Teaching and research laboratories need a small vacuum source for filtration, degassing and solid-phase extraction. Water-jet pumps waste water, and oil-sealed pumps bring oil vapour near the samples. We want an oil-free diaphragm vacuum pump that stands on the bench, runs for hours and is carried between rooms by one person.

The user connects a trap flask, switches on, reads the vacuum and can weaken it by hand. Water and ethanol vapour will pass through the pump; liquid should not. The exhaust must be able to go to a fume hood. The outside gets drips and is wiped with 70% ethanol. Rooms are at 10 to 35 °C. A technician should be able to reach the gas side for cleaning without disturbing the drive.

This is a middle-priced product: cost matters, but not ahead of a long working life. The maker builds small electrical machines. Dedicated tooling is acceptable, but assembly is by hand with ordinary tools, and no piece may need filing or scraping to fit.

| Subject | Target or limit |
|---|---|
| Yearly volume | 10,000 |
| Flow at open inlet | at least 20 L/min |
| Final vacuum | 200 mbar absolute or lower |
| Running time before a new diaphragm | at least 1,000 h |
| Supply | 230 V, 50 Hz, at most 180 W |
| Restart | against the vacuum left in the flask |
| Length x width x height, all fittings included | at most 260 x 130 x 260 mm |
| Mass | at most 8.5 kg |
| Upward pull on the carrying handle | 250 N |
| Openings | no 12 mm test finger reaches moving or live parts |
| Inlet hose | 6 mm bore |
| Exhaust hose | 8 mm bore, 11 mm outside |
| Vacuum gauge | G1/4 stem, entering from below |
| Mains cord | IEC C13 connector |

---

**How much to sweep, and how fast**

Flow and final vacuum size the head. A four-pole motor on 50 Hz turns at about 1,400 rpm, so 20 L/min needs at least 14.3 cm³ a turn, before valve losses. A two-pole motor would need half the volume, but 1,000 hours would then cost the diaphragm 168 million flexes instead of 84 million. I take four poles.

I clamp the diaphragm out to radius 23 mm, hold its rim at radius 42 mm and give it a 6 mm stroke. The swept volume is that of a cone frustum: π × 6/3 × (42² + 42 × 23 + 23²) = 20.5 cm³, or 28.7 L/min before losses. A smaller head, radius 35 outside and 16 inside, would need a 9.6 mm stroke for the same volume. Its flexing band is also 19 mm wide but would have to rise 4.8 mm each way instead of 3, so I keep the larger head.

The vacuum depends on the gas that stays behind. I estimate 3.2 cm³ of dead space, and 17 cm³ swept at full vacuum, because the diaphragm bellies in. That gives 1,013 × 3.2/20.2 = 160 mbar before valve losses. One more millimetre over the 53.8 mm ceiling recess would add 2.3 cm³ and spoil it to about 250 mbar. So the rod has a dished top, the valve plate's ceiling follows the clamped diaphragm, and the gap at top centre is only 0.3 mm. A gap of 0.5 mm over the 52 mm hold-down plate would leave 0.4 cm³ more, and 177 mbar.

**A rod that rocks**

A crosshead would keep the diaphragm level, but it adds a pin and a sliding guide that want lubrication. I fix the diaphragm straight to the rod and let it rock. With 3 mm of throw and a 79 mm rod, that is 2.2° each way. The hold-down plate's top falls 0.2 mm from radius 18 to its rim, which leaves about 0.2 mm at the closest approach. That is the nominal gap: the tolerances from crank to ceiling, the bearings' play and the rod's growth when warm have still to be added up against it.

Eighty kilopascals on the mean area of 20.5 cm³/6 mm = 3,410 mm² give about 270 N. I estimate 350 N at the bottom of the stroke, where the effective area is larger. The M6 hold-down screw, tightened to 4 N m, clamps with roughly 4/(0.2 × 0.006) = 3.3 kN, so the joint stays shut.

The diaphragm is fluororubber, 1.8 mm thick, round a 0.25 mm woven polyester ply that carries the gas load. It is moulded dished by half the stroke, so it turns over instead of stretching. Metal seats set the squeeze of its 0.4 mm beads at 18%. The flat gasket and the O-rings get 20%.

**The motor shares its frame with the pump**

A motor beside the crank would put 90 mm of stator next to the rod's 55 mm eye: 145 mm before any walls, against the 130 allowed. I put the motor behind the crank, on one shaft, with the head on top. A bought motor would bring its own frame and end shields, and more joints between its bearings and the crank. Instead, two housings make the case and the motor frame together. The stator is pressed into the front one, and its last 21 mm centre the rear one with 0.04 mm of play. A pin in a keyway holds the stator if heat loosens the press fit.

The rod sits 18.5 mm in front of the middle of the front bearing, and the bearings are 78.5 mm apart. At 350 N the front bearing therefore sees 350 × 97/78.5 = 432 N, which a 6202, rated near 7.7 kN, carries for over 50,000 hours. The rear is a 6201 under a wave washer, and the rod runs on a 6005. The C45 shaft is bent to about 20 MPa at the front bearing.

A fan on the shaft's front end moves air between the slotted end covers, over the end turns and along two channels beside the stator. A protector in the winding opens at 130 °C.

**Getting gas in and out, and drips off**

Two rubber flaps, 1.2 mm thick, cover 5 mm ports. Steel keepers stop them at 10°. One die-cast valve plate carries both, with the intake and exhaust rooms cast into its top and a foam wall in each: one filters, the other muffles.

The inlet fitting plugs into this plate with an O-ring. A key plate, trapped under the head cover, keeps it upright. The fitting carries the gauge, the hose nipple and a needle screw that lets in room air; two turns open it fully. The silencer ends in a barb for the exhaust hose. Gas meets nylon, polypropylene, aluminium, fluororubber, PTFE, foam, stainless steel and the gauge's brass stem.

Sloping louvres in front, a gabled visor over the mains inlet and a foam seal along the top of the rear seam shed drips.

**What 10,000 a year pays for**

Volume justifies dies. Housings, head cover, valve plate, rod and hold-down plate are die-cast A380; iron would weigh about 2.7 times as much for the same walls. That asks for draft, even walls and 0.4 mm of stock where seats are machined. Sand casting would need thicker walls and more machining. End covers, handle, fan and gas fittings are injection moulded, with cored bosses. The motor cores are stamped sheets. The eccentric is sintered in one with its counterweight, and the shaft is turned and ground. Keepers are stamped, flat foam and flaps are die-cut, and diaphragm, gasket and feet are moulded rubber.

I buy the bearings, gauge, capacitor, protector, screws, O-rings and the mains inlet with its switch and fuse.

**Putting it together**

The stator goes into the heated front housing, then the rotor with its bearings, then the rear housing and its four screws. Rod and eccentric slide on from the open front, where the set screw can be reached, and the fan follows. From above come diaphragm, hold-down plate, valve plate with its fitting, foam walls and head cover. Silencer, nipple, knob and gauge are screwed in next. Electrical parts, end covers, handle and feet finish it. The gauge's washer is picked from three thicknesses so that the dial faces the right way, a small selection step that I accept.

For cleaning, the silencer unscrews with a 4 mm key and five cross-recess screws free the head. The drive stays closed up.

**Against the brief**

- **Flow:** to be tested. I expect about 24 L/min after losses.
- **Final vacuum:** to be tested, with little margin. With valve losses I expect about 165 to 195 mbar. With a 0.5 mm gap over the hold-down plate it would be 180 to 210, so some pumps could miss 200, and a second stage would cost another head. The 0.3 mm gap leaves only 5 mbar in hand, so trial pumps must show both the vacuum and that the rocking plate clears its ceiling.
- **Diaphragm life:** to be tested. I estimate a surface strain near 16%, nearly all from bending, and only an endurance run can settle 84 million flexes.
- **Power:** to be tested. The design rating is 160 W at full load, but the stronger start that the motor needs can cost running power.
- **Restart:** missed. The peak is 270 N × 3 mm = 0.8 N m against about 0.7 N m from the standing motor, so the rotor must gather speed before the peak. On low mains the user should open the bleed first. That falls short of the brief, so before release the motor needs a stronger start: with the mains 10% low and the bleed shut, it must carry the crank past the peak from wherever it stopped. Torque falls with the square of the voltage, so that takes at least 0.8/0.9² = 1.0 N m at 230 V. The windings and capacitor for it, and what they cost in heat and running power, have still to be worked out. The model doesn't have this stronger start yet.
- **Size:** met. It is 229.5 mm from gauge to visor, 117.4 mm over the handle screws and 236 mm with the handle upright. The nominal length of 215 mm leaves out some of what projects.
- **Mass:** met. I rate it at 7.5 kg; the pieces add up to about 5.6 kg. The suction feet raise the first pull to an estimated 120 N.
- **Handle:** to be tested. Half of 250 N puts about 14 MPa of shear on each M4 screw, plus some bending, but the moulded grip and the cast threads need a pull test.
- **Openings:** met. The front gaps narrow to 4.2 mm and the rear slots are 4 mm.
- **Inlet hose, gauge and cord:** met. The barb stretches the hose 1.25 times, the gauge socket is G1/4 and the mains inlet is a C14.
- **Exhaust hose:** to be tested. Stretched 1.15 times over its barb, it swells to about 11.9 mm in a duct that narrows to 12.3 mm there, so a thick hose could bind; if it does, the duct needs a wider bore. With this hose on, the handle can't fold right back.
- **Vapour and liquid:** bare aluminium and polyurethane foam are to be tested in wet ethanol vapour. Nothing in the pump stops liquid, so the trap flask must. Whether vapour from a torn diaphragm could ignite at the switch or protector has to be assessed before release.
- **Wiping with 70% ethanol:** to be tested on the paint and the ABS covers, which could craze where their screws stress them; if they do, the covers need another plastic.
- **Room temperature:** winding heat at 35 °C is to be tested.
- **Volume:** the tooling suits 10,000 a year; cost has not been worked out.

design.py (build123d, millimetres) builds the pieces and their assembly, and ends with product, the parts list, where each made piece names the folder of its shop programs. Its other words: bodies: what moves as one, the first standing still; joins: how the copies of a body hold; joints: a tree, each at 0 in the pose drawn; after: joints that move first; holds_by: the pair that keeps a setting, or hand, or load; flexible: thin and springy; stops: copies that meet at the end of a range; loops: pins that close a linkage; springs: their two ends; order: each copy with the way it comes from, and how far; show: about six seconds of the product at work; comes_out: pulls right out; along: threaded on before the wire is fixed; bends: pressed aside as the other moves; in_place: wound, tied or threaded where it sits; limbs: a latch, tab or flap that bends as part of its piece; yearly: how many are made in a year; spec: the ratings, loads, sizes and flows of such a product; harnesses: wires and cables with their ends, holds and runs, cut to length. Part 1 of 3:

FILE: design.py
"""Oil-free diaphragm vacuum pump, 20 L/min. The shaft lies along x; the front cover's seam is x = 0."""
import math

from build123d import *


# Case
LENGTH, SEAM_X = 182, 122
HALF_W, BOTTOM_Z, TOP_Z, CORNER_R = 56, 8, 152, 4
BAND, BAND_Z, BAND_RAMP = 1.5, (24.5, 135.5), 4  # the raised band along each side
WALL, FLANGE = 2.5, 4
FRONT_CROWN, REAR_CROWN = 0.7, 0.4  # draft from each die's parting
DRAFT, CORE_DRAFT = 0.6, 0.9
STOCK = 0.4  # left on cast faces that are machined
LEAD_IN = 0.6  # chamfer at the mouth of each bored seat
DUCT_END_X, DUCT_R, DUCT_D = 148, 9, 12.6
TIE_R, TIE_SEAT_X, TIE_LEAD = 5.6, SEAM_X + FLANGE, 8
TOP_TIES = [(y, 156.5) for y in (-38, 38)]
LOW_TIES = [(y, 25) for y in (-36, 36)]
COVER_SCREWS = [(y, z) for y in (-48, 48) for z in (20.5, 122.5)]  # of the rear cover
FRONT_FOOT_X, REAR_FOOT_X, FOOT_Y, FOOT_D, RAIL_Z = 17, 141, 37, 29, 14

# Head
HEAD_X, HEAD_R, HEAD_CORNER_R, HEAD_PITCH = 58, 54, 6, 75
COLLAR_Z, SIDE_BOSS_D, SIDE_BOSS_Z = 167.5, 16.5, 159
HEAD_SCREWS = [(x, y) for x in (-HEAD_PITCH / 2, HEAD_PITCH / 2) for y in (-HEAD_PITCH / 2, HEAD_PITCH / 2)]
LID_T, LID_CROWN, DISH_R, DISH_T = 3.8, 6.4, 41, 4.3
LID_SEAM, LID_REBATE = 0.8, 1.2  # height of the open seam under the cover's edge
GASKET_R, GASKET_EYE_R, GASKET_W, GASKET_T, GROOVE_W, GROOVE_H = 45.2, 6.6, 3, 2, 4.76, 1.6  # squeezed 20%
ROOF_Z, SEAT_Z, WELL_R, CHAMBER_R = 148.5, 150, 48, 42
PLATE_LUG, PLATE_LUG_D, LID_PIN = (20, -43), 6, (21.5, 46.5)  # valve plate and cover each fit one way only
PIN_D, LID_PIN_L, LID_PIN_PROUD, LID_PIN_HOLE = 3, 10, 2, (3.6, 2.3)  # ISO 8752
PORT_Z, OUTLET_Z = 160.5, 159.5
G18, G18_PITCH, G14, G14_PITCH = 9.728, 0.907, 13.157, 1.337  # ISO 228 pipe threads

# Valve plate, from the seat upward
PLATE_R, PLATE_H, ROOM_R, BAR_W, CENTRE_BOSS_R, PORT_BOSS_R = WELL_R - 0.2, COLLAR_Z - SEAT_Z, 43, 5, 8.3, 39
CEILING_R, CEILING_H, FLOOR_H, PAD_H, PAD_W = 26.9, 6.8, 8.5, 14.5, 32
INLET_BORE, INLET_BORE_L, OUTLET_BORE, OUTLET_BORE_L, PORT_LEAD = 10, 10.5, 11, 3.7, 0.8
CORD, GLAND_H, GLAND_L = 1.5, 1.2, 2  # every O-ring is squeezed 20%
VALVE_X, VALVE_SCREW_Y, VALVE_PORT_Y, VALVE_PORT_D = 15.5, -6.5, 7, 5
INTAKE_SEAT_H, EXHAUST_SEAT_H, SCREW_BOSS_D, SCREW_BOSS_H = 10.4, 13.3, 7, 17.2
POCKET, CHANNEL, POCKET_R = (13.2, 26), (13.2, 42), 4.2  # the exhaust seat is open at both ends and drains
FLAP, FLAP_T, FLAP_LIFT, KEEPER_L, KEEPER_T, BACKSTOP_L = (12, 25), 1.2, 10, 9, 0.76, 10.5
SHIM_D, SHIM_T = 6, 1  # DIN 988; the keeper seats on it, which sets the flap's squeeze
FILTER_X, FILTER_W, FILTER_T, POST_D, POST_Y = 26, 10, 12, 4, 26  # a wall of foam across each room, 420 mm2 to the flow

# Crank, drawn at the bottom of its stroke: it sweeps 20 cm3 (17 at full vacuum) over 3.2 cm3 of dead space
AXIS_Z, THROW, ROD_L = 68, 3, 79
CRANK_Z = AXIS_Z - THROW
ROD_TOP_Z = CRANK_Z + ROD_L
ROD_FLAT_R, ROD_DISH_R, ROD_DISH_H, ROD_TOP_R, EYE_D, EYE_W, EYE_LIP = 14.5, 20, 3, 25, 55, 15, 1.5
DIAPHRAGM_T, PLY_T, BEAD_H, BEAD_W = 1.8, 0.25, 0.4, 2.6  # metal seats close on DIAPHRAGM_T, so each bead is squeezed 18%
BOSS_R, CLAMP_R, RIM_R, FLEX_R, FLEX_RUN = 6.5, 23, 46, 22, 2.5  # the diaphragm flexes between CLAMP_R and CHAMBER_R
HOLD_H, HOLD_R, LIP_R = 6.5, 26, 14  # 0.3 under the ceiling at top centre
HOLD_FLAT_R, HOLD_FALL = 18, 0.2  # the plate's top falls to its rim, which rises as the rod rocks
WEIGHT_R, WEIGHT_T, WEIGHT_HUB_R, SHOULDER_D, SHOULDER_T = 27, 12, 17.5, 30, 2
ROD_BEARING, FRONT_BEARING, REAR_BEARING = (25, 47, 12), (15, 35, 11), (12, 32, 10)  # 6005, 6202, 6201
JOURNAL_X = HEAD_X - ROD_BEARING[2] / 2
WEIGHT_X = JOURNAL_X - SHOULDER_T - WEIGHT_T
SHAFT_X, SHAFT_D, FLAT = 20, 12, 5
FAN_R, FAN_HUB_R, FAN_H, FAN_FLOOR, FAN_BLADES, FAN_PITCH = 46, 15, 16, 2.5, 6, 27

# Four-pole capacitor motor, 160 W at full load and 0.7 N m at the start; the housings are its frame
STACK_X, STACK_L, STATOR_D, STATOR_BORE, SLOTS = 88, 55, 90, 52, 24
STATOR_PRESS, STATOR_PLAY, BEARING_PRESS = 0.09, 0.04, 0.02  # on the diameter
STATOR_PILOT, KEYWAY, KEY_X, KEY_L = 2, (2, 3.6), 118.8, 16  # a pin in the keyway clocks the stator and holds it when hot
AIRWAY_R, AIRWAY, AIRWAY_ANGLE = 46, (14, 22), 50
ROTOR_D, ROTOR_BORE, BARS, SKEW, END_RING = 51.4, 17, 17, 360 / SLOTS, 5
END_TURNS = 12
FRONT_BEARING_X, REAR_BEARING_X, PRELOAD_GAP = 71, 150, 1.6
FRONT_CUP_X, REAR_CUP_X, BACK_X, CUP_R = 69.5, 161, 164.5, 49
VENT_R, VENT_D = 31.5, 16
EARTH, CAPACITOR_EAR, CLIP = (-26, AXIS_Z + 26), (26, AXIS_Z - 26), (26, AXIS_Z + 26)
BACK_SCREWS, CLIP_REACH, CLIP_BORE, CLIP_BAND, CLIP_LEGS = [EARTH, CAPACITOR_EAR, CLIP], 10, 4, 1.2, 2.6
CAPACITOR, EAR_REACH, EAR_T, CAPACITOR_TABS = (58, 34, 22), 35, 2.5, (-10.5, -1.5)
PROTECTOR = (13, 6.5, 3.8)
MAINS_Z, MAINS_CUT = 132, (47.5, 27.5)  # IEC 60320 C14 inlet with switch and fuse

# Mains switch: in each pole a sprung plunger stands in the fork of a contact blade and throws it over centre
POLES, POLE_ROOM = (-3.5, 3.5), (4.4, 15)
ROCKER_Z, ROCKER_TILT, ROCKER_WELL, ROCKER_PIN_D, ROCKER_PIN_L, GUIDE_D, GUIDE_L = 2, 9, 5.3, 1.2, 14.6, 4, 10
PLUNGER_D, PLUNGER_BORE, PLUNGER_LIFT, PLUNGER_NECK, NOSE_D, FORK_W = 2.4, 2.5, 0.5, (1.3, 1.6), 2, 2.06
SPRING_TOP, SPRING_WIRE, SPRING_FITTED = 0.5, 0.3, 6  # 8 active coils, free length 8.7
BLADE_TILT, BLADE_H, BLADE_W, BLADE_T, BLADE_ARM_Z, CONTACT_Y, CONTACT_R = 18, 6, 4, 0.6, 1, 5.5, 0.8
NOSE_REACH = BLADE_H * math.sin(math.radians(BLADE_TILT)) / math.sin(math.radians(ROCKER_TILT))
FULCRUM_Z = ROCKER_Z - NOSE_REACH * math.cos(math.radians(ROCKER_TILT)) - BLADE_H * math.cos(math.radians(BLADE_TILT))

# End covers
FRONT_COVER_T, REAR_COVER_T, FRONT_PANEL, REAR_PANEL, COVER_SEAT = 8, 8, 3.5, 2, 2.5
LOUVRES, LOUVRE_Z, LOUVRE_PITCH, LOUVRE_BOW, LOUVRE_RISE = 11, 12.8, 11.3, 5, 4.6
GRILLE_W, GRILLE_TOP_Z, TAIL_RISE, GRILLE_BACK = 103, 133, 6.8, 1.3
SHROUD_R, SHROUD_L = FAN_R + 1.5, 30
HOOK_X, HOOK_Y, HOOK_Z, HOOK_W, HOOK_GROOVE, GROOVE_CUTTER = 9.8, 30, ROOF_Z - 0.4, 10, (4, 1.1), 25
GRILLE_SCREW_X, GRILLE_BOSS_Z = 7, BOTTOM_Z + WALL + 0.18  # from below
SEAM_SEAL, SEAM_LAND, SEAM_REBATE, SEAM_SEAL_Z = 3, 1.2, 2, 128  # foam, squeezed by a third
VISOR_L, VISOR_Y, VISOR_T = 6.5, 27, 1.5

# Handle
PIVOT_X, PIVOT_Z, LUG_Y, LEAN, FOLD = 93.5, 161, 48.8, 15, [-36, 76]
HANDLE_H, HANDLE_W, HANDLE_Y, GRIP_H, SWELL = 75, 14.5, (49, 56.2), 13, 5
SLEEVE_D, SLEEVE_L, PIVOT_WASHER, HANDLE_WALL, POCKET_END = 6, 6, (4.3, 9, 0.8), 2.2, 6.2

# Inlet
INLET_X, BARREL_D, BARREL_Y, SOCKET_D, SOCKET_H = -8, 15.6, (-22, 17), 17.4, 18
NECK_D, STUB_L, SPIGOT_L, GLAND_Y, NEEDLE_SEAT_Y, NEEDLE_D = 12.6, 27, 13, -27.5, -16, 4
KEY_PLATE_X, KEY_PLATE, KEY_PLAY, KEY_SLOT_W = 7.5, (2.6, 20, 13.8), 0.1, 4.76
GAUGE_WASHER, SOCKET_FLOOR, NIPPLE_RING = (5.2, 11, 2.5), 5.5, (10.2, 13.5, 1)  # EN 837-1 face seal, squeezed 20%; DIN 7603
KNOB_Y, KNOB_L, KNOB_D, KNOB_SKIRT, KNOB_ROOF, SEAT_D = -22.6, 15.4, 16, 7.3, 13.2, 2.7
NIPPLE_L, PIPE_THREAD, BARB_D = 23, 8, 7.5  # barb for a hose of 6 mm bore
SILENCER_X, TAIL_BARB_D, TAIL_SOCKET_L = HEAD_X + PORT_BOSS_R, 9.2, 23  # barb for an exhaust hose 8 x 11
GAUGE_D, GAUGE_DEPTH, GAUGE_BACK, GAUGE_C, GAUGE_Z = 50, 25, 7, 30.5, PORT_Z + SOCKET_H + 0.5

UP, DOWN = (Align.CENTER, Align.CENTER, Align.MIN), (Align.CENTER, Align.CENTER, Align.MAX)
CUT = Mode.SUBTRACT


def across(x):
    """The plane across the shaft at x; its own axes are y and z."""
    return Plane.YZ.offset(x)


def turned(*points):
    """A body of revolution about z through (r, z) points; a third number rounds that corner."""
    with BuildPart() as body:
        with BuildSketch(Plane.XZ) as section:
            Polygon(*[p[:2] for p in points], align=None)
            for r, z, radius in (p for p in points if len(p) == 3):
                fillet(section.vertices().sort_by_distance((r, z, 0))[0], radius)
        revolve(axis=Axis.Z)
    return body.part


def cored(plane, spots, d, depth, draft=1.5):
    """Tapered core pins, d across on the plane."""
    with BuildPart() as pins:
        with BuildSketch(plane), Locations(*spots):
            Circle(d / 2)
        extrude(amount=depth, taper=draft)
    return pins.part


def drilled(d, depth, thread=0, tapped=0):
    """A drilled hole down from z = 0, with its point, and its thread at the major diameter."""
    mouth = [(thread / 2, 0), (thread / 2, -tapped), (d / 2, -tapped)] if thread else [(d / 2, 0)]
    return turned((0, 0), *mouth, (d / 2, -depth), (0, -depth - 0.3 * d))


def bored(d, depth, lead=LEAD_IN):
    """A seat down from z = 0, with its lead-in."""
    return turned((0, 0), (d / 2 + lead, 0), (d / 2, -lead), (d / 2, -depth), (0, -depth))


# Tapped holes: drill, its depth, thread, its depth
M3_VALVE, M3_COVER, M4_TIE, M4_PIVOT, M4_FAN = (2.5, 4.8, 3, 4), (2.5, 10, 3, 8), (3.3, 20, 4, 18), (3.3, 7.4, 4, 6.3), (3.3, 12, 4, 9.5)
M5_HEAD, M5_CENTRE, M6_ROD = (4.2, 11.5, 5, 9.5), (4.2, 8.1, 5, 6.9), (5, 15, 6, 13)
G18_NIPPLE, G18_OUTLET = (8.8, 10, G18, 8.5), (8.8, 12.4, G18, 11)
PIVOTS = [Location((PIVOT_X, side * LUG_Y, PIVOT_Z), (-90 * side, 0, 0)) for side in (-1, 1)]
VALVE_SEATS = [Location((-VALVE_X, 0, INTAKE_SEAT_H), (0, 180, 0)), Pos(VALVE_X, 0, EXHAUST_SEAT_H)]
INLET_PORT, OUTLET_PORT = (Location((side * PLATE_R, 0, z - SEAT_Z), (0, 90 * side, 0)) for side, z in ((-1, PORT_Z), (1, OUTLET_Z)))
IN_END_TURNS = Pos(0, VENT_R + 1, STACK_L + END_TURNS - PROTECTOR[2])
ON_AXIS = Location((0, 0, AXIS_Z), (0, 90, 0))  # z of a round piece along the shaft


def case_outline(grow=0.0):
    low, high = BAND_Z
    side = [(HALF_W, BOTTOM_Z), (HALF_W, low), (HALF_W + BAND, low + BAND_RAMP), (HALF_W + BAND, high - BAND_RAMP), (HALF_W, high), (HALF_W, TOP_Z)]
    with BuildSketch() as outline:
        Polygon(*side, *[(-y, z) for y, z in reversed(side)], align=None)
        if grow:
            offset(amount=grow, kind=Kind.INTERSECTION)
        fillet(outline.vertices(), CORNER_R + max(grow, -1))
    return outline.sketch


def head_outline(grow=0.0):
    half, bulge = HEAD_PITCH / 2, HEAD_R - HEAD_PITCH / 2
    side_r = (half**2 + bulge**2 - HEAD_CORNER_R**2) / (2 * (bulge - HEAD_CORNER_R))
    with BuildSketch() as outline:
        Rectangle(3 * HEAD_R, 3 * HEAD_R)
        for place in PolarLocations(side_r - HEAD_R, 4).locations:
            with Locations(place):
                Circle(side_r + grow, mode=Mode.INTERSECT)
        fillet(outline.vertices(), HEAD_CORNER_R + grow)
    return outline.sketch


def shell(x0, parting, x1, crown):
    """A housing's outside: it swells by crown toward the die's parting."""
    with BuildPart() as body:
        for end in (x0, x1):
            with BuildSketch(across(parting)):
                add(case_outline(crown))
            extrude(amount=end - parting, taper=math.degrees(math.atan(crown / abs(end - parting))))
    return body.part


def ridges(grow=0.0):
    """Section of the outlet duct and the two screw bosses that lie on the top."""
    with BuildSketch() as section:
        for y, z, r in [(0, COLLAR_Z - DUCT_R - 0.3, DUCT_R), *[(y, z, TIE_R) for y, z in TOP_TIES]]:
            with BuildLine():
                foot = TOP_Z - 1.5
                Polyline((y - r - grow, z), (y - r - grow, foot), (y + r + grow, foot), (y + r + grow, z))
                CenterArc((y, z), r + grow, 0, 180)
            make_face()
    return section.sketch


def airways(x, depth, grow=0.0):
    """Two channels lead the cooling air from the end turns along the stator's back."""
    with BuildPart() as channels:
        with BuildSketch(across(x)), Locations((0, AXIS_Z)), PolarLocations(AIRWAY_R, 2, AIRWAY_ANGLE, 180 - 2 * AIRWAY_ANGLE, endpoint=True):
            RectangleRounded(AIRWAY[0] + 2 * grow, AIRWAY[1] + 2 * grow, 2.5 + grow)
        extrude(amount=depth, taper=CORE_DRAFT)
    return channels.part


def room(mouth, floor, cup_end, screws=()):
    """The space that a housing's core leaves between its open end, the flange and the motor cup."""
    depth, way = floor - mouth, math.copysign(1, floor - mouth)
    with BuildPart() as space:
        with BuildSketch(across(mouth)):
            add(case_outline(-WALL))
        extrude(amount=depth, taper=CORE_DRAFT)
        fillet(space.faces().sort_by(Axis.X)[-1 if way > 0 else 0].edges(), 1)
        with BuildSketch(across(floor)):  # ribs for the cover screws, rails for the feet
            for y, z in screws:
                with Locations((y + math.copysign(5, y), z)):
                    SlotCenterToCenter(10, 6.6 + abs(depth) / 50)
            with Locations((-FOOT_Y, BOTTOM_Z), (FOOT_Y, BOTTOM_Z)):
                RectangleRounded(8 + abs(depth) / 50, 2 * (RAIL_Z - BOTTOM_Z) + abs(depth) / 50, 3)
        extrude(amount=-depth, taper=DRAFT, mode=CUT)
        with BuildSketch(across(floor)):  # webs from the cup to the walls
            with Locations((0, AXIS_Z)):
                Rectangle(2 * HALF_W, 4)
                Rectangle(5, AXIS_Z - BOTTOM_Z, align=(Align.CENTER, Align.MAX))
        extrude(amount=cup_end - floor + 4 * way, taper=CORE_DRAFT, mode=CUT)
        add(ON_AXIS * turned((0, floor), (CUP_R + 1.5, floor), (CUP_R, floor - 1.5 * way), (CUP_R - 0.8, cup_end, 4), (0, cup_end)), mode=CUT)
        add(airways(floor, cup_end - floor, WALL), mode=CUT)
    return space.part


def air_windows(x, depth):
    with BuildPart() as windows:
        with BuildSketch(across(x)):
            with Locations((0, 133)):
                RectangleRounded(82, 24, 5)
            with Locations((-47, 110), (47, 110), (-45.5, 33), (45.5, 33)):
                Circle(4.5)
        extrude(amount=depth, taper=2)
    return windows.part


def cup_vents(x, depth):
    return cored(across(x), [(y, AXIS_Z + z) for y, z in ((VENT_R, 0), (0, VENT_R), (-VENT_R, 0), (0, -VENT_R))], VENT_D, depth, 2)


def front_room():
    with BuildPart() as space:
        add(room(0, SEAM_X - FLANGE, FRONT_CUP_X))
        split(bisect_by=Plane.XY.offset(ROOF_Z).rotated((0, DRAFT, 0)), keep=Keep.BOTTOM)  # a thicker roof bears the diaphragm's seat
        add(cored(across(FRONT_CUP_X), [(0, AXIS_Z)], 43, FRONT_BEARING_X - 3 - FRONT_CUP_X, 2), mode=CUT)
        add(cored(across(SEAM_X - FLANGE), LOW_TIES, 9.4, -19, 1.5), mode=CUT)
    return space.part


def well():
    """The collar's inside, which a slide forms from above, with the notch for the valve plate's lug and the open slot for the inlet."""
    top, ledge, r = COLLAR_Z + STOCK, SEAT_Z + DIAPHRAGM_T, NECK_D / 2 + 0.25
    with BuildPart() as space:
        add(turned((0, top), (WELL_R + 0.45, top), (WELL_R, ledge + STOCK), (RIM_R - 0.3, ledge + STOCK), (RIM_R - 0.5, SEAT_Z + STOCK), (CHAMBER_R + 1.3, SEAT_Z + STOCK),
                   (CHAMBER_R - 2, SEAT_Z - 0.6), (CHAMBER_R - 2.2, SEAT_Z - 5), (0, SEAT_Z - 5)))
        add(cored(Plane.XY.offset(top), HEAD_SCREWS, 3.8, -14))
        with PolarLocations(0, 4):  # pins that core out the corners
            add(cored(Plane.XY.offset(top), [(42, -30.5), (42, 30.5)], 3.4, -13, 1))
        add(cored(Plane.XY.offset(top), [PLATE_LUG], PLATE_LUG_D + 1.4, ledge - 0.3 - top))
        with BuildSketch(across(-HEAD_R - 1.4)):
            with BuildLine():
                Polyline((-r, PORT_Z), (-r - 0.2, top), (r + 0.2, top), (r, PORT_Z))
                CenterArc((0, PORT_Z), r, 180, 180)
            make_face()
        extrude(amount=10)
    return Pos(HEAD_X, 0) * space.part


def pivot_pins():
    return [pivot * turned((0, -6.5), (1.3, -6.5), (1.45, 0.5), (4, 0.5), (4, 40), (0, 40)) for pivot in PIVOTS]


def front_casting():
    face, seat_r, hub_r = SEAM_X + STOCK, STATOR_D / 2 - STOCK, FRONT_BEARING[1] / 2 - STOCK
    with BuildPart() as housing:
        add(shell(0, HEAD_X, face, FRONT_CROWN))
        with BuildSketch(Plane.XY.offset(TOP_Z - 2)), Locations((HEAD_X, 0)):
            add(head_outline())
        extrude(amount=COLLAR_Z + STOCK - TOP_Z + 2)
        for z, grow, rise, taper in ((TOP_Z - 2, 1.2, 2.8, 0), (TOP_Z + 0.8, 1.2, 2.5, 30)):  # the blend at the collar's foot
            with BuildSketch(Plane.XY.offset(z)), Locations((HEAD_X, 0)):
                add(head_outline(grow))
            extrude(amount=rise, taper=taper)
        with Locations(Location((HEAD_X, 0, SIDE_BOSS_Z), (90, 0, 0))):
            Cylinder(SIDE_BOSS_D / 2, 2 * HALF_W)
        with BuildSketch(across(PIVOT_X - 13)):  # the handle's lugs
            with Locations((0, PIVOT_Z - 2.2)):
                RectangleRounded(2 * LUG_Y + 0.3, 16.6, 1)
            Rectangle(HEAD_PITCH - 12, 3 * COLLAR_Z, mode=CUT)
        extrude(amount=19.5, taper=DRAFT)
        with BuildSketch(across(PIVOT_X)):
            add(ridges(0.15))
        extrude(amount=face - PIVOT_X, taper=DRAFT)
        add(front_room(), mode=CUT)
        add([well(), *pivot_pins()], mode=CUT)
        inside, hub = FRONT_CUP_X + 3.5, FRONT_BEARING_X + FRONT_BEARING[2]
        add(ON_AXIS * turned((0, face), (seat_r, face), (seat_r - 0.6, STACK_X + STOCK), (42.5, STACK_X + STOCK), (42, inside, 1.5), (21.5, inside, 1), (21.2, hub), (hub_r, hub),
                             (hub_r - 0.3, FRONT_BEARING_X + STOCK), (14.5, FRONT_BEARING_X + STOCK), (14.3, FRONT_BEARING_X - 3), (0, FRONT_BEARING_X - 3)), mode=CUT)
        add([cup_vents(inside, -3.5), airways(face, inside - face)], mode=CUT)
        add(air_windows(face, -FLANGE - STOCK), mode=CUT)
        for d, depth in ((5, TIE_LEAD + STOCK), (3.5, M4_TIE[1])):  # a clear lead, then the hole to be tapped
            add(cored(across(face), TOP_TIES + LOW_TIES, d, -depth), mode=CUT)
        add(cored(across(PIVOT_X + 6.5), [(side * (LUG_Y - 3.4), PIVOT_Z - 5.4) for side in (-1, 1)], 3.6, -10), mode=CUT)  # cores out the lugs
        add(cored(across(face), [(0, OUTLET_Z)], DUCT_D, -20, CORE_DRAFT), mode=CUT)
    return housing.part


def make_front_housing():
    with BuildPart() as housing:
        add(front_casting())
        split(bisect_by=across(SEAM_X), keep=Keep.BOTTOM)
        split(bisect_by=Plane.XY.offset(COLLAR_Z), keep=Keep.BOTTOM)
        for r, z in ((RIM_R, SEAT_Z), (WELL_R, SEAT_Z + DIAPHRAGM_T)):  # a recess centres the diaphragm; the valve plate seats on the ledge round it
            with Locations((HEAD_X, 0, z)):
                Cylinder(r, 2, align=UP, mode=CUT)
        with BuildSketch(Plane.XY.offset(COLLAR_Z)), Locations((KEY_PLATE_X - KEY_PLAY + KEY_SLOT_W / 2, 0)):  # for the inlet fitting's key plate
            SlotCenterToCenter(KEY_PLATE[1], KEY_SLOT_W, rotation=90)
        extrude(amount=-KEY_PLATE[2] - 2 * KEY_PLAY, mode=CUT)
        add(ON_AXIS * Pos(0, 0, SEAM_X) * bored(STATOR_D, SEAM_X - STACK_X), mode=CUT)
        add(ON_AXIS * Pos(0, 0, FRONT_BEARING_X + FRONT_BEARING[2]) * bored(FRONT_BEARING[1] - BEARING_PRESS, FRONT_BEARING[2]), mode=CUT)
        with Locations((HEAD_X, 0, COLLAR_Z)):
            with Locations(*HEAD_SCREWS):
                add(drilled(*M5_HEAD), mode=CUT)
            with Locations(LID_PIN):
                add(drilled(PIN_D, LID_PIN_L - LID_PIN_PROUD), mode=CUT)
        with Locations(across(SEAM_X)), Locations(*TOP_TIES, *LOW_TIES):
            add(drilled(*M4_TIE), mode=CUT)
        with BuildSketch(across(HOOK_X)), Locations((0, HOOK_Z + HOOK_GROOVE[1] - GROOVE_CUTTER / 2)), GridLocations(2 * HOOK_Y, 0, 2, 1):  # for the front cover's hooks
            SlotCenterToCenter(HOOK_W, GROOVE_CUTTER)
        extrude(amount=HOOK_GROOVE[0], mode=CUT)
        with Locations(*PIVOTS):
            add(drilled(*M4_PIVOT), mode=CUT)
            Cylinder(2, 1, align=UP, mode=CUT)
        with Locations((FRONT_FOOT_X, -FOOT_Y, 0), (FRONT_FOOT_X, FOOT_Y, 0)):
            Cylinder(2, RAIL_Z + 2, align=UP, mode=CUT)
        for x, d in ((KEY_X, PIN_D), (GRILLE_SCREW_X, 3.3)):
            with Locations((x, 0, 0)):
                Cylinder(d / 2, AXIS_Z - STATOR_D / 2 + 1, align=UP, mode=CUT)
    return housing.part


def rear_room():
    with BuildPart() as space:
        add(room(LENGTH, SEAM_X + FLANGE, REAR_CUP_X, COVER_SCREWS))
        add(cored(across(REAR_CUP_X), [(0, AXIS_Z)], 40, BACK_X - REAR_CUP_X, 2), mode=CUT)
        add(cored(across(REAR_CUP_X), BACK_SCREWS, 10, BACK_X + STOCK - REAR_CUP_X, 2), mode=CUT)
    return space.part


def rear_cores():
    """The duct's bore and the wells for the top screws."""
    with BuildPart() as pins:
        add(cored(across(DUCT_END_X), TOP_TIES, 8, TIE_SEAT_X - DUCT_END_X, DRAFT))
        add(cored(across(DUCT_END_X), [(0, OUTLET_Z)], DUCT_D, SEAM_X - STOCK - DUCT_END_X, DRAFT))
    return pins.part


def rear_casting():
    face, seat_r, hub_r = SEAM_X - STOCK, STATOR_D / 2 - STOCK, REAR_BEARING[1] / 2 - STOCK
    step, inside, floor = STACK_X + STACK_L + 1 - STOCK, REAR_CUP_X - 3, REAR_BEARING_X + REAR_BEARING[2] + PRELOAD_GAP - STOCK
    with BuildPart() as housing:
        add(shell(face, DUCT_END_X, LENGTH, REAR_CROWN))
        with BuildSketch(across(DUCT_END_X)):
            add(ridges(0.1))
        extrude(amount=face - DUCT_END_X, taper=DRAFT)
        add(rear_room(), mode=CUT)
        add(rear_cores(), mode=CUT)
        add(ON_AXIS * turned((0, face), (seat_r, face), (seat_r - 0.5, step), (42.5, step), (42, inside, 1.5), (20, inside, 1), (19.5, REAR_BEARING_X), (hub_r, REAR_BEARING_X),
                             (hub_r - 0.3, floor), (12, floor), (11.8, BACK_X), (0, BACK_X)), mode=CUT)
        add([cup_vents(inside, 3), airways(face, inside - face)], mode=CUT)
        add(air_windows(face, FLANGE + STOCK), mode=CUT)
        add(cored(across(face), TOP_TIES + LOW_TIES, 4.7, FLANGE + STOCK), mode=CUT)
    return housing.part


def make_rear_housing():
    with BuildPart() as housing:
        add(rear_casting())
        split(bisect_by=across(SEAM_X), keep=Keep.TOP)
        for x, d, depth in ((SEAM_X, STATOR_D, STACK_X + STACK_L + 1 - SEAM_X), (REAR_BEARING_X, REAR_BEARING[1], REAR_BEARING[2] + PRELOAD_GAP)):
            add(Location((x, 0, AXIS_Z), (0, -90, 0)) * bored(d, depth), mode=CUT)
        with Locations(across(LENGTH)), Locations(*COVER_SCREWS):
            add(drilled(*M3_COVER), mode=CUT)
        with Locations(across(BACK_X)), Locations(*BACK_SCREWS):
            Cylinder(6, 1, align=UP, mode=CUT)  # spot-faced and masked: the earth lug lies on bare metal
            Cylinder(2, 9, align=DOWN, mode=CUT)
        with Locations((REAR_FOOT_X, -FOOT_Y, 0), (REAR_FOOT_X, FOOT_Y, 0)):
            Cylinder(2, RAIL_Z + 2, align=UP, mode=CUT)
    return housing.part


def cover_blank(depth):
    with BuildPart() as cover:
        with BuildSketch(across(0)):
            add(case_outline())
        extrude(amount=depth, taper=1)
        fillet(cover.faces().sort_by(Axis.X)[-1].edges(), 2.8)
    return cover.part


def cover_hollow(depth):
    with BuildPart() as space:
        with BuildSketch(across(0)):
            add(case_outline(-2.2))
        extrude(amount=depth, taper=1)
    return space.part


def louvre(drop=0.0):
    """A blade that sheds spills: its lip bows out in the middle. The lowest also drops to the cover's edge."""
    back = FRONT_COVER_T - FRONT_PANEL
    with BuildPart() as blade:
        for share, bow in ((-1, 0), (-0.6, 0.45), (-0.25, 0.85), (0, 1), (0.25, 0.85), (0.6, 0.45), (1, 0)):
            lip, low = FRONT_COVER_T - 0.2 + bow * LOUVRE_BOW, -bow * drop
            with BuildSketch(Plane.XZ.offset(share * (GRILLE_W / 2 + 0.5))):
                Polygon((back - 0.2, low - 0.2), (lip, low), (lip, low + 0.9), (back - 0.2, LOUVRE_RISE), align=None)
        loft()
    return blade.part


def behind_louvres(*section):
    with BuildPart() as rows:
        with BuildSketch(Plane.XZ), Locations(*[(0, LOUVRE_Z + k * LOUVRE_PITCH) for k in range(LOUVRES - 1)]):
            Polygon(*section, align=None)
        extrude(amount=GRILLE_W / 2 - 1, both=True)
    return rows.part


def louvre_gaps():
    back = FRONT_COVER_T - FRONT_PANEL
    return behind_louvres((back, LOUVRE_RISE), (back, LOUVRE_PITCH - 0.2), (GRILLE_BACK, LOUVRE_PITCH - 0.3), (GRILLE_BACK, TAIL_RISE))


def grille_pins():
    """The grille screw's pilot hole, and one that cores out its boss"""
    return cored(Plane.XY.offset(GRILLE_BOSS_Z), [(-GRILLE_SCREW_X, 0), (-2, 0)], 2.35, 8, DRAFT)


def grille_back():
    """The gaps are blind outside the shroud, so the fan's air can't turn back round its tips"""
    back, low, r = FRONT_COVER_T - FRONT_PANEL, LOUVRE_Z - 0.2, SHROUD_R
    with BuildPart() as grille:
        for height, depth in (((LOUVRES - 1) * LOUVRE_PITCH + 1.6, back), (GRILLE_TOP_Z + 1 - low, GRILLE_BACK)):
            with BuildSketch(across(back)), Locations((0, low)):
                Rectangle(GRILLE_W + 1, height, align=(Align.CENTER, Align.MIN))
            extrude(amount=-depth, taper=1)
        add(behind_louvres((0, 1.3), (back - 1, 1.4), (back - 1, 2.6), (0, TAIL_RISE - 1.6)), mode=CUT)
        for reach, depth in ((HALF_W, back), (HALF_W + BAND - WALL - 0.15, back + 5)):  # two fins centre it between the side walls
            with BuildSketch(across(back)), Locations((0, LOUVRE_Z + 5 * LOUVRE_PITCH + 0.6)), GridLocations(reach + r + 1, 0, 2, 1):
                Rectangle(reach - r - 1, 1.4)
            extrude(amount=-depth, taper=DRAFT)
        add(ON_AXIS * turned((0, 0), (r + 1, 0), (r + 1, GRILLE_BACK), (0, GRILLE_BACK)), mode=CUT)
        add(ON_AXIS * turned((r, back), (r + 2.5, back), (r + 1.9, -SHROUD_L), (r + 0.6, -SHROUD_L)))
        add(louvre_gaps(), mode=CUT)
        with BuildSketch(Plane.XY.offset(GRILLE_BOSS_Z)):  # the screw's boss, under the shroud
            Polygon((back, -3.15), (back, 3.15), (-GRILLE_SCREW_X - 3, 3), (-GRILLE_SCREW_X - 3, -3), align=None)
        extrude(amount=8.5)
        with BuildSketch(across(back)), Locations((0, GRILLE_BOSS_Z)):
            Rectangle(6.4, 2)
        extrude(amount=-back, taper=DRAFT)
        add(grille_pins(), mode=CUT)
    return grille.part


def cover_hook():
    """It snaps into a groove under the housing's roof"""
    back, x, tip = FRONT_COVER_T - FRONT_PANEL, -HOOK_X, -HOOK_X - HOOK_GROOVE[0]
    with BuildPart() as hook:
        with BuildSketch(Plane.XZ), Locations((0, HOOK_Z)):
            Polygon((back, -1.8), (back, 2), (0, 2), (0, 0), (x + 0.15, 0), (x - 0.55, 0.85), (x - 1.4, 0.85), (tip, 0), (tip, -1.4), align=None)
        extrude(amount=HOOK_W / 2, both=True)
        with BuildSketch():
            Polygon((back, -HOOK_W / 2), (back, HOOK_W / 2), (tip, HOOK_W / 2 - 0.4), (tip, 0.4 - HOOK_W / 2), align=None)
        extrude(amount=TOP_Z, mode=Mode.INTERSECT)
    return hook.part


def make_front_cover():
    back = FRONT_COVER_T - FRONT_PANEL
    with BuildPart() as cover:
        add(cover_blank(FRONT_COVER_T))
        with BuildSketch(across(FRONT_COVER_T)), Locations((0, LOUVRE_Z + 0.5)):
            RectangleRounded(GRILLE_W, GRILLE_TOP_Z - LOUVRE_Z - 0.5, 3, align=(Align.CENTER, Align.MIN))
        extrude(amount=-FRONT_PANEL, taper=1, mode=CUT)
        add(Pos(0, 0, LOUVRE_Z) * louvre(LOUVRE_Z - BOTTOM_Z - 0.8))
        with Locations(*[(0, 0, LOUVRE_Z + k * LOUVRE_PITCH) for k in range(1, LOUVRES)]):
            add(louvre())
        add(cover_hollow(back), mode=CUT)
        add(grille_back())
        with GridLocations(0, 2 * HOOK_Y, 1, 2):
            add(cover_hook())
    return cover.part


def seam_band(inset, width):
    """A band along the top of the rear seam and down both sides."""
    with BuildSketch() as band:
        for edge, mode in ((inset, Mode.ADD), (inset + width, CUT)):
            with Locations((0, TOP_Z - edge)):
                RectangleRounded(2 * (HALF_W - edge), TOP_Z, max(CORNER_R - edge, 1.5), align=(Align.CENTER, Align.MAX), mode=mode)
        Rectangle(3 * HALF_W, 2 * SEAM_SEAL_Z, mode=CUT)
    return band.sketch


def make_seam_seal():
    """It keeps spills and condensate on the roof out of the mains bay"""
    with BuildPart() as seal:
        with BuildSketch() as band:
            add(seam_band(SEAM_LAND, SEAM_SEAL))
            fillet(band.vertices().group_by(Axis.Y)[0], 1)
        extrude(amount=SEAM_SEAL)
    return seal.part


def make_rear_cover():
    back, eave, sill = REAR_COVER_T - REAR_PANEL, MAINS_Z + 16, MAINS_Z - 15
    with BuildPart() as cover:
        add(cover_blank(REAR_COVER_T))
        add(cover_hollow(back), mode=CUT)
        with BuildSketch(across(back)):  # a ledge and a rebate for the seam's seal
            add(seam_band(SEAM_LAND, SEAM_SEAL - 0.8))
        extrude(amount=SEAM_REBATE - back, taper=1)
        with BuildSketch(across(0)):
            add(seam_band(SEAM_LAND, SEAM_SEAL))
        extrude(amount=SEAM_REBATE, mode=CUT)
        add(cored(across(back), COVER_SCREWS, 9.2, -back, 1))
        add(cored(across(REAR_COVER_T), COVER_SCREWS, 6.4, COVER_SEAT - REAR_COVER_T, 1), mode=CUT)
        add(cored(across(COVER_SEAT), COVER_SCREWS, 3.5, -COVER_SEAT, 1), mode=CUT)
        with BuildSketch(across(back)):  # a gabled visor sheds drips to both sides of the mains inlet
            Polygon((0, eave + 1.2), (VISOR_Y, eave), (VISOR_Y, sill), (VISOR_Y + VISOR_T, sill), (VISOR_Y + VISOR_T, eave + VISOR_T), (0, eave + 1.2 + VISOR_T), align=None)
            mirror(about=Plane.YZ)
        extrude(amount=REAR_PANEL + VISOR_L, taper=DRAFT)
        with BuildSketch(across(back)), Locations((0, MAINS_Z - MAINS_CUT[1] / 2 - 4)):  # a rib takes the pull of the plug
            Rectangle(2 * HALF_W - 6, 1.4)
        extrude(amount=-10, taper=DRAFT)
        with BuildSketch(across(REAR_COVER_T)):  # air slots and the mains inlet's cut-out
            with Locations((0, AXIS_Z)), GridLocations(46, 8, 2, 11):
                SlotOverall(41, 4)
            with Locations((0, MAINS_Z)):
                RectangleRounded(*MAINS_CUT, 1.5)
        extrude(amount=-REAR_PANEL, mode=CUT)
    return cover.part


def gasket_track(width):
    """A ring round both rooms, a bar between them and an eye round the centre screw."""
    with BuildSketch() as track:
        Circle(GASKET_R + width / 2)
        Circle(GASKET_R - width / 2, mode=CUT)
        Rectangle(width, 2 * GASKET_R)
        Circle(GASKET_EYE_R + width / 2)
        Circle(GASKET_EYE_R - width / 2, mode=CUT)
    return track.sketch


def lid_casting():
    with BuildPart() as lid:
        for grow, rise, taper in ((0, LID_CROWN, 3), (-LID_REBATE, -LID_SEAM - STOCK, 0)):
            with BuildSketch(Plane.XY.offset(LID_SEAM)):
                add(head_outline(grow))
            extrude(amount=rise, taper=taper)
        add(turned((0, -1), (62, -1), (62, LID_T - 0.2), (DISH_R + 2, LID_CROWN, 4), (DISH_R - 4, DISH_T, 8), (0, DISH_T)), mode=Mode.INTERSECT)
        add(cored(Plane.XY.offset(LID_CROWN), HEAD_SCREWS, 10.2, LID_T - LID_CROWN, 5), mode=CUT)
        add(cored(Plane.XY.offset(LID_CROWN), HEAD_SCREWS + [(0, 0)], 5.9, -LID_CROWN - STOCK, 2), mode=CUT)
    return lid.part


def make_head_cover():
    """It seats metal on metal; the groove's depth sets the gasket's squeeze."""
    with BuildPart() as lid:
        add(lid_casting())
        split(bisect_by=Plane.XY, keep=Keep.TOP)
        extrude(gasket_track(GROOVE_W), GROOVE_H, mode=CUT)
        with Locations(LID_PIN):
            add(drilled(*LID_PIN_HOLE), rotation=(180, 0, 0), mode=CUT)
    return lid.part


def gas_rooms():
    """Intake (-x) and exhaust (+x) rooms, either side of the bar."""
    with BuildSketch() as rooms:
        Circle(ROOM_R)
        Rectangle(BAR_W, 2 * ROOM_R, mode=CUT)
        Circle(CENTRE_BOSS_R, mode=CUT)
        with GridLocations(2 * PORT_BOSS_R + 10, 0, 2, 1):
            Rectangle(10, 15, mode=CUT)
        fillet(rooms.vertices(), 1.5)
    return rooms.sketch


def make_head_gasket():
    with BuildPart() as gasket:
        with BuildSketch() as track:
            add(gasket_track(GASKET_W))
            fillet(track.vertices().filter_by_position(Axis.X, -GASKET_W, GASKET_W), 1.5)
            with PolarLocations(GASKET_R, 12, 15):  # nibs grip the groove, so it stays in the cover as that goes on
                SlotOverall(GROOVE_W + 0.4, 1.5)
            with GridLocations(0, GASKET_R, 1, 2):
                SlotOverall(GROOVE_W + 0.4, 1.5)
        extrude(amount=GASKET_T)
    return gasket.part


def valve_pocket(x, size, z, depth, stock=0.0):
    with BuildPart() as pocket:
        with BuildSketch(Plane.XY.offset(z)), Locations((x, 0)):
            RectangleRounded(size[0] - 2 * stock, size[1] - 2 * stock, POCKET_R - stock)
        extrude(amount=depth, taper=3 if stock else 0)
    return pocket.part


def valve_plate_casting():
    """Its ceiling follows the hold-down plate and the diaphragm at the top of their stroke."""
    top, bottom, ceiling, land = PLATE_H + STOCK, DIAPHRAGM_T - STOCK, CEILING_H - STOCK, DIAPHRAGM_T + 0.05
    with BuildPart() as rooms:
        with BuildSketch(Plane.XY.offset(top)):
            add(gas_rooms())
        extrude(amount=FLOOR_H - top, taper=2)
        add(turned((0, FLOOR_H), (CEILING_R + 1.6, FLOOR_H), (CEILING_R - 0.4, CEILING_H + 2.6), (0, CEILING_H + 2.6)), mode=CUT)
        with BuildSketch(Plane.XY.offset(CEILING_H)):  # a pad for both valves
            RectangleRounded(2 * FILTER_X, PAD_W, 6)
        extrude(amount=PAD_H - CEILING_H, taper=3, mode=CUT)
        add(cored(Plane.XY.offset(PAD_H), [(-VALVE_X, VALVE_SCREW_Y)], SCREW_BOSS_D, SCREW_BOSS_H - PAD_H, 3), mode=CUT)  # keeps the intake screw's hole blind
        with GridLocations(2 * FILTER_X - POST_D, 2 * POST_Y, 2, 2):  # posts back the ends of the foam walls
            add(cored(Plane.XY.offset(PLATE_H - 1), [(0, 0)], POST_D, CEILING_H + 1 - PLATE_H, -2), mode=CUT)
    with BuildPart() as plate:
        add(turned((0, ceiling), (CEILING_R - 0.5, ceiling), (CEILING_R + 0.9, DIAPHRAGM_T + THROW - 0.1, 1.5), (CHAMBER_R - FLEX_RUN, land, 16), (CHAMBER_R - 0.3, land),
                   (CHAMBER_R, bottom), (PLATE_R, bottom), (PLATE_R - 0.3, top), (0, top)))
        add(cored(Plane.XY.offset(bottom), [PLATE_LUG], PLATE_LUG_D, top - bottom, 1))
        add(rooms.part, mode=CUT)
        add(valve_pocket(-VALVE_X, POCKET, ceiling, INTAKE_SEAT_H - CEILING_H, STOCK), mode=CUT)
        add(valve_pocket(VALVE_X, CHANNEL, PAD_H, EXHAUST_SEAT_H + STOCK - PAD_H, STOCK), mode=CUT)
        add(cored(Plane.XY.offset(top), [(0, 0)], 3.6, -8), mode=CUT)
    return plate.part


def make_valve_plate():
    with BuildPart() as plate:
        add(valve_plate_casting())
        split(bisect_by=Plane.XY.offset(DIAPHRAGM_T), keep=Keep.TOP)
        split(bisect_by=Plane.XY.offset(PLATE_H), keep=Keep.BOTTOM)
        Cylinder(CEILING_R, CEILING_H, align=UP, mode=CUT)
        add(valve_pocket(-VALVE_X, POCKET, INTAKE_SEAT_H, -INTAKE_SEAT_H), mode=CUT)
        add(valve_pocket(VALVE_X, CHANNEL, EXHAUST_SEAT_H, PAD_H - EXHAUST_SEAT_H), mode=CUT)
        with Locations((-VALVE_X, VALVE_PORT_Y), (VALVE_X, VALVE_PORT_Y)):
            Cylinder(VALVE_PORT_D / 2, PLATE_H, align=UP, mode=CUT)
        with Locations(*VALVE_SEATS), Locations((0, VALVE_SCREW_Y)):
            add(drilled(*M3_VALVE), mode=CUT)
        with Locations((0, 0, PLATE_H)):
            add(drilled(*M5_CENTRE), mode=CUT)
        for port, d, depth in ((INLET_PORT, INLET_BORE, INLET_BORE_L), (OUTLET_PORT, OUTLET_BORE, OUTLET_BORE_L)):  # reamed for the O-rings
            add([port * drilled(d, depth), port * bored(d, 1, PORT_LEAD)], mode=CUT)
        add(OUTLET_PORT * drilled(*G18_OUTLET), mode=CUT)
    return plate.part


def make_valve_flap():
    with BuildPart() as flap:
        with BuildSketch():
            RectangleRounded(*FLAP, 3.7)
            with Locations((0, VALVE_SCREW_Y)):
                Circle(SHIM_D / 2, mode=CUT)
        extrude(amount=FLAP_T)
    return flap.part


def keeper_blank():
    with BuildPart() as blank:
        with BuildSketch():
            with Locations((0, BACKSTOP_L / 2)):
                RectangleRounded(FLAP[0], KEEPER_L + BACKSTOP_L, 3)
            Circle(1.6, mode=CUT)
        extrude(amount=KEEPER_T)
    return blank.part


def make_valve_keeper():
    """Its free end is bent up as the flap's backstop."""
    foot, backstop = (keeper_blank().split(Plane.XZ.offset(-KEEPER_L / 2), keep) for keep in (Keep.TOP, Keep.BOTTOM))
    with BuildPart() as keeper:
        add(foot)
        add(backstop.rotate(Axis((0, KEEPER_L / 2, 0), (1, 0, 0)), FLAP_LIFT))
    return keeper.part


def make_filter():
    """It stands between the port and the valve's pad; the same shape muffles the exhaust room."""
    with BuildPart() as pad:
        with BuildSketch() as outline:
            Circle(ROOM_R)
            with Locations((-FILTER_X - FILTER_W / 2, 0)):
                Rectangle(FILTER_W, 2 * ROOM_R, mode=Mode.INTERSECT)
            fillet(outline.vertices(), 0.5)
        extrude(amount=FILTER_T)
    return pad.part


def dish(lift, edge):
    """The diaphragm's section from its hole to the radius edge, lift above its underside."""
    land, rim = ROD_DISH_H + lift, SEAT_Z - ROD_TOP_Z + lift
    inset = lift * math.tan(math.atan2(ROD_DISH_H, ROD_DISH_R - ROD_FLAT_R) / 2)
    return [(BOSS_R, lift), (ROD_FLAT_R - inset, lift), (ROD_DISH_R - inset, land), (CLAMP_R + FLEX_RUN, land, FLEX_R), (CHAMBER_R - FLEX_RUN, rim, FLEX_R), (edge, rim)]


def make_diaphragm_ply():
    """Woven polyester in the diaphragm's middle plane carries the gas load."""
    return turned(*dish((DIAPHRAGM_T - PLY_T) / 2, RIM_R - 1), *dish((DIAPHRAGM_T + PLY_T) / 2, RIM_R - 1)[::-1])


def diaphragm_body():
    with BuildPart() as body:
        add(turned(*dish(0, RIM_R - 0.1), *dish(DIAPHRAGM_T, RIM_R - 0.1)[::-1]))
        for r, z in ((BOSS_R + 0.4, 0), (CLAMP_R - BEAD_W, ROD_DISH_H), (CHAMBER_R + 0.4, SEAT_Z - ROD_TOP_Z)):  # beads at the hole, the plate's edge and the rim
            add(Pos(0, 0, z + DIAPHRAGM_T) * turned((r, 0), (r + BEAD_W, 0), (r + BEAD_W - 0.4, BEAD_H), (r + 0.4, BEAD_H)))
    return body.part

def make_diaphragm():
    """Dished by half the stroke, so it turns over into its mirror image without stretching its ply."""
    with BuildPart() as diaphragm:
        add(diaphragm_body())
        add(make_diaphragm_ply(), mode=CUT)
    return diaphragm.part


def make_hold_down_plate(stock=0.0):
    """Its boss seats on the rod and sets the beads' squeeze; the diaphragm rolls on its lip. The countersink takes ISO 10642 M6."""
    land = ROD_DISH_H + DIAPHRAGM_T
    top = [(HOLD_R, HOLD_H + stock)] if stock else [(HOLD_R, HOLD_H - HOLD_FALL), (HOLD_FLAT_R, HOLD_H)]
    return turned((3.3, 0), (BOSS_R - 0.1, 0), *dish(DIAPHRAGM_T, RIM_R)[:3], (CLAMP_R + 1.3, land, LIP_R), (HOLD_R - 0.05, land + 0.3, 0.4), *top,
                  (6.72 + stock, HOLD_H + stock), (3.35, HOLD_H - 3.37))


def rod_bore():
    r, seat = ROD_BEARING[1] / 2 - STOCK, ROD_BEARING[2] / 2 - STOCK
    return Rot(0, 90, 0) * turned((0, -EYE_W / 2), (r, -EYE_W / 2), (r - 0.3, seat), (21.1, seat), (21, EYE_W / 2), (0, EYE_W / 2))


def rod_pin():
    return cored(Plane.XY.offset(ROD_L + 1), [(0, 0)], 4.5, -M6_ROD[1])


def rod_casting():
    with BuildPart() as rod:
        with BuildSketch(Plane.YZ):
            Circle(EYE_D / 2 + 0.2)
        extrude(amount=EYE_W / 2, both=True, taper=1.5)
        with BuildSketch(Plane.YZ):
            Polygon((-16, 20), (16, 20), (9, ROD_L - 3), (-9, ROD_L - 3), align=None)
        extrude(amount=5, both=True, taper=2)
        for side in (-1, 1):  # pockets leave an I section
            with BuildSketch(across(5 * side)) as pocket:
                Polygon((-11, 29), (11, 29), (5.6, ROD_L - 7), (-5.6, ROD_L - 7), align=None)
                fillet(pocket.vertices(), 2)
            extrude(amount=-3.5 * side, taper=3, mode=CUT)
        with Locations((0, 0, ROD_L)):  # the dish carries the diaphragm up into the chamber's ceiling
            crest = ROD_DISH_R + STOCK * (ROD_DISH_R - ROD_FLAT_R) / ROD_DISH_H
            add(turned((0, -19), (4, -19), (6, -16), (6, -5.5, 1.5), (ROD_FLAT_R, -3.4), (ROD_TOP_R, -0.5), (ROD_TOP_R, ROD_DISH_H - 0.5, 1), (CLAMP_R - 1.6, ROD_DISH_H + STOCK),
                       (crest, ROD_DISH_H + STOCK), (ROD_FLAT_R, 0), (ROD_FLAT_R - 1, STOCK), (0, STOCK)))
        add([rod_bore(), rod_pin()], mode=CUT)
    return rod.part


def make_connecting_rod():
    with BuildPart() as rod:
        add(rod_casting())
        split(bisect_by=Plane.XY.offset(ROD_L + ROD_DISH_H), keep=Keep.BOTTOM)
        add(Location((-EYE_W / 2, 0, 0), (0, -90, 0)) * bored(ROD_BEARING[1] - BEARING_PRESS, EYE_W - EYE_LIP), mode=CUT)
        with Locations((0, 0, ROD_L)):
            Cylinder(ROD_FLAT_R, 1, align=UP, mode=CUT)
            add(drilled(*M6_ROD), mode=CUT)
    return rod.part


def weight_outline():
    with BuildSketch() as outline:
        Circle(WEIGHT_R)
        split(bisect_by=Plane.YZ, keep=Keep.BOTTOM)
        with Locations((THROW, 0)):
            Circle(WEIGHT_HUB_R)
        fillet(outline.vertices().filter_by_position(Axis.X, -0.1, 0.1), 2)
    return outline.sketch


def eccentric_blank(stock):
    with BuildPart() as eccentric:
        extrude(weight_outline(), WEIGHT_T)
        with Locations((THROW, 0, 0)):
            Cylinder(SHOULDER_D / 2, WEIGHT_T + SHOULDER_T, align=UP)
            Cylinder(ROD_BEARING[0] / 2 + 0.008 + stock, WEIGHT_T + SHOULDER_T + ROD_BEARING[2], align=UP)
        Hole(SHAFT_D / 2 - stock)
    return eccentric.part


def make_eccentric():
    with BuildPart() as eccentric:
        add(eccentric_blank(0))
        with Locations(Location((0, 0, WEIGHT_T / 2), (0, -90, 0))):
            Cylinder(3, WEIGHT_R + 1, align=UP, mode=CUT)
    return eccentric.part


# The shaft's steps: diameter, and where each ends, from its front end
SHAFT_STEPS = [(d, x - SHAFT_X) for d, x in (
    (SHAFT_D - 0.02, JOURNAL_X + ROD_BEARING[2]), (14.6, FRONT_BEARING_X), (FRONT_BEARING[0] + 0.01, FRONT_BEARING_X + FRONT_BEARING[2]), (18.5, STACK_X),
    (ROTOR_BORE + 0.025, STACK_X + STACK_L), (16, REAR_BEARING_X), (REAR_BEARING[0] + 0.01, REAR_BEARING_X + REAR_BEARING[2]))]
SHAFT_L, FLAT_L, CENTRE_D, ROTOR_LEAD = SHAFT_STEPS[-1][1], JOURNAL_X - SHAFT_X, 5, 2
CENTRE_DEPTH = CENTRE_D / 2 / math.tan(math.radians(30))


def make_shaft():
    with BuildPart() as shaft:
        for (d, end), start in zip(SHAFT_STEPS, [0] + [z for _, z in SHAFT_STEPS]):
            with Locations((0, 0, start)):
                Cylinder(d / 2, end - start, align=UP)
        with Locations((0, 0, SHAFT_STEPS[4][1])):  # leads the rotor onto its seat
            Cone(SHAFT_STEPS[4][0] / 2, SHAFT_STEPS[5][0] / 2, ROTOR_LEAD, align=UP)
        ends = shaft.edges().filter_by(GeomType.CIRCLE).group_by(Axis.Z)
        chamfer(ends[0] + ends[-1], 0.5)
        with Locations((-FLAT, 0, 0)):
            Box(2, SHAFT_D, FLAT_L, align=(Align.MAX, Align.CENTER, Align.MIN), mode=CUT)
        add(drilled(*M4_FAN), rotation=(180, 0, 0), mode=CUT)
        with Locations(Location((0, 0, 0), (180, 0, 0)), (0, 0, SHAFT_L)):  # 60 degree centres
            Cone(0, CENTRE_D / 2, CENTRE_DEPTH, align=DOWN, mode=CUT)
    return shaft.part


def fan_blade(below=2.0):
    """One blade, seen along the shaft as a trapezoid and pitched about its radius."""
    with BuildPart() as blade:
        with BuildSketch():
            Polygon((FAN_HUB_R - 2, -5.5), (FAN_R, -13), (FAN_R, 13), (FAN_HUB_R - 2, 5.5), align=None)
            Circle(FAN_R, mode=Mode.INTERSECT)
        extrude(amount=FAN_H)
        with Locations(Location((0, 0, FAN_H / 2 + 1), (FAN_PITCH, 0, 0))):
            Box(3 * FAN_R, 2 * FAN_R, below, align=DOWN, mode=Mode.INTERSECT)
    return blade.part


def make_fan():
    with BuildPart() as fan:
        with PolarLocations(0, FAN_BLADES):
            add(fan_blade())
        add(turned((0, 0), (FAN_HUB_R, 0), (FAN_HUB_R - 0.2, FAN_H), (0, FAN_H)))
        add(turned((8.6, FAN_FLOOR, 1), (FAN_HUB_R - 2.4, FAN_FLOOR, 1), (FAN_HUB_R - 2.1, FAN_H), (8.3, FAN_H)), mode=CUT)
        with BuildSketch(Plane.XY.offset(FAN_FLOOR)):  # the D bore takes the shaft's flat
            Circle(SHAFT_D / 2 + 0.05)
            split(bisect_by=Plane.YZ.offset(-FLAT - 0.05))
        extrude(amount=FAN_H - FAN_FLOOR, taper=-0.5, mode=CUT)
        Cylinder(2.25, FAN_FLOOR, align=UP, mode=CUT)
    return fan.part


def stator_slots():
    with BuildSketch() as slots:
        with PolarLocations(0, SLOTS, 180 / SLOTS):
            Polygon((26.9, -1.8), (37, -3.12), (37.5, -2.6), (37.5, 2.6), (37, 3.12), (26.9, 1.8), align=None)
    return slots.sketch


def make_stator_core(stock=0.0):
    """Pressed into the front housing; its rear end is the spigot that centres the rear housing."""
    with BuildPart() as core:
        start, end = (0, STACK_L) if stock else (STATOR_PILOT, SEAM_X - STACK_X)
        with Locations((0, 0, start)):
            Cylinder((STATOR_D + STATOR_PRESS) / 2 + stock, end - start, align=UP)
        Cylinder((STATOR_D - STATOR_PLAY) / 2, STACK_L, align=UP)
        with BuildSketch():
            Circle(STATOR_BORE / 2)
            add(stator_slots())
            with PolarLocations(STATOR_BORE / 2, SLOTS, 180 / SLOTS):
                Rectangle(4, 2)
            with Locations((STATOR_D / 2, 0)):
                Rectangle(2 * KEYWAY[0], KEYWAY[1])
        extrude(amount=STACK_L, mode=CUT)
    return core.part
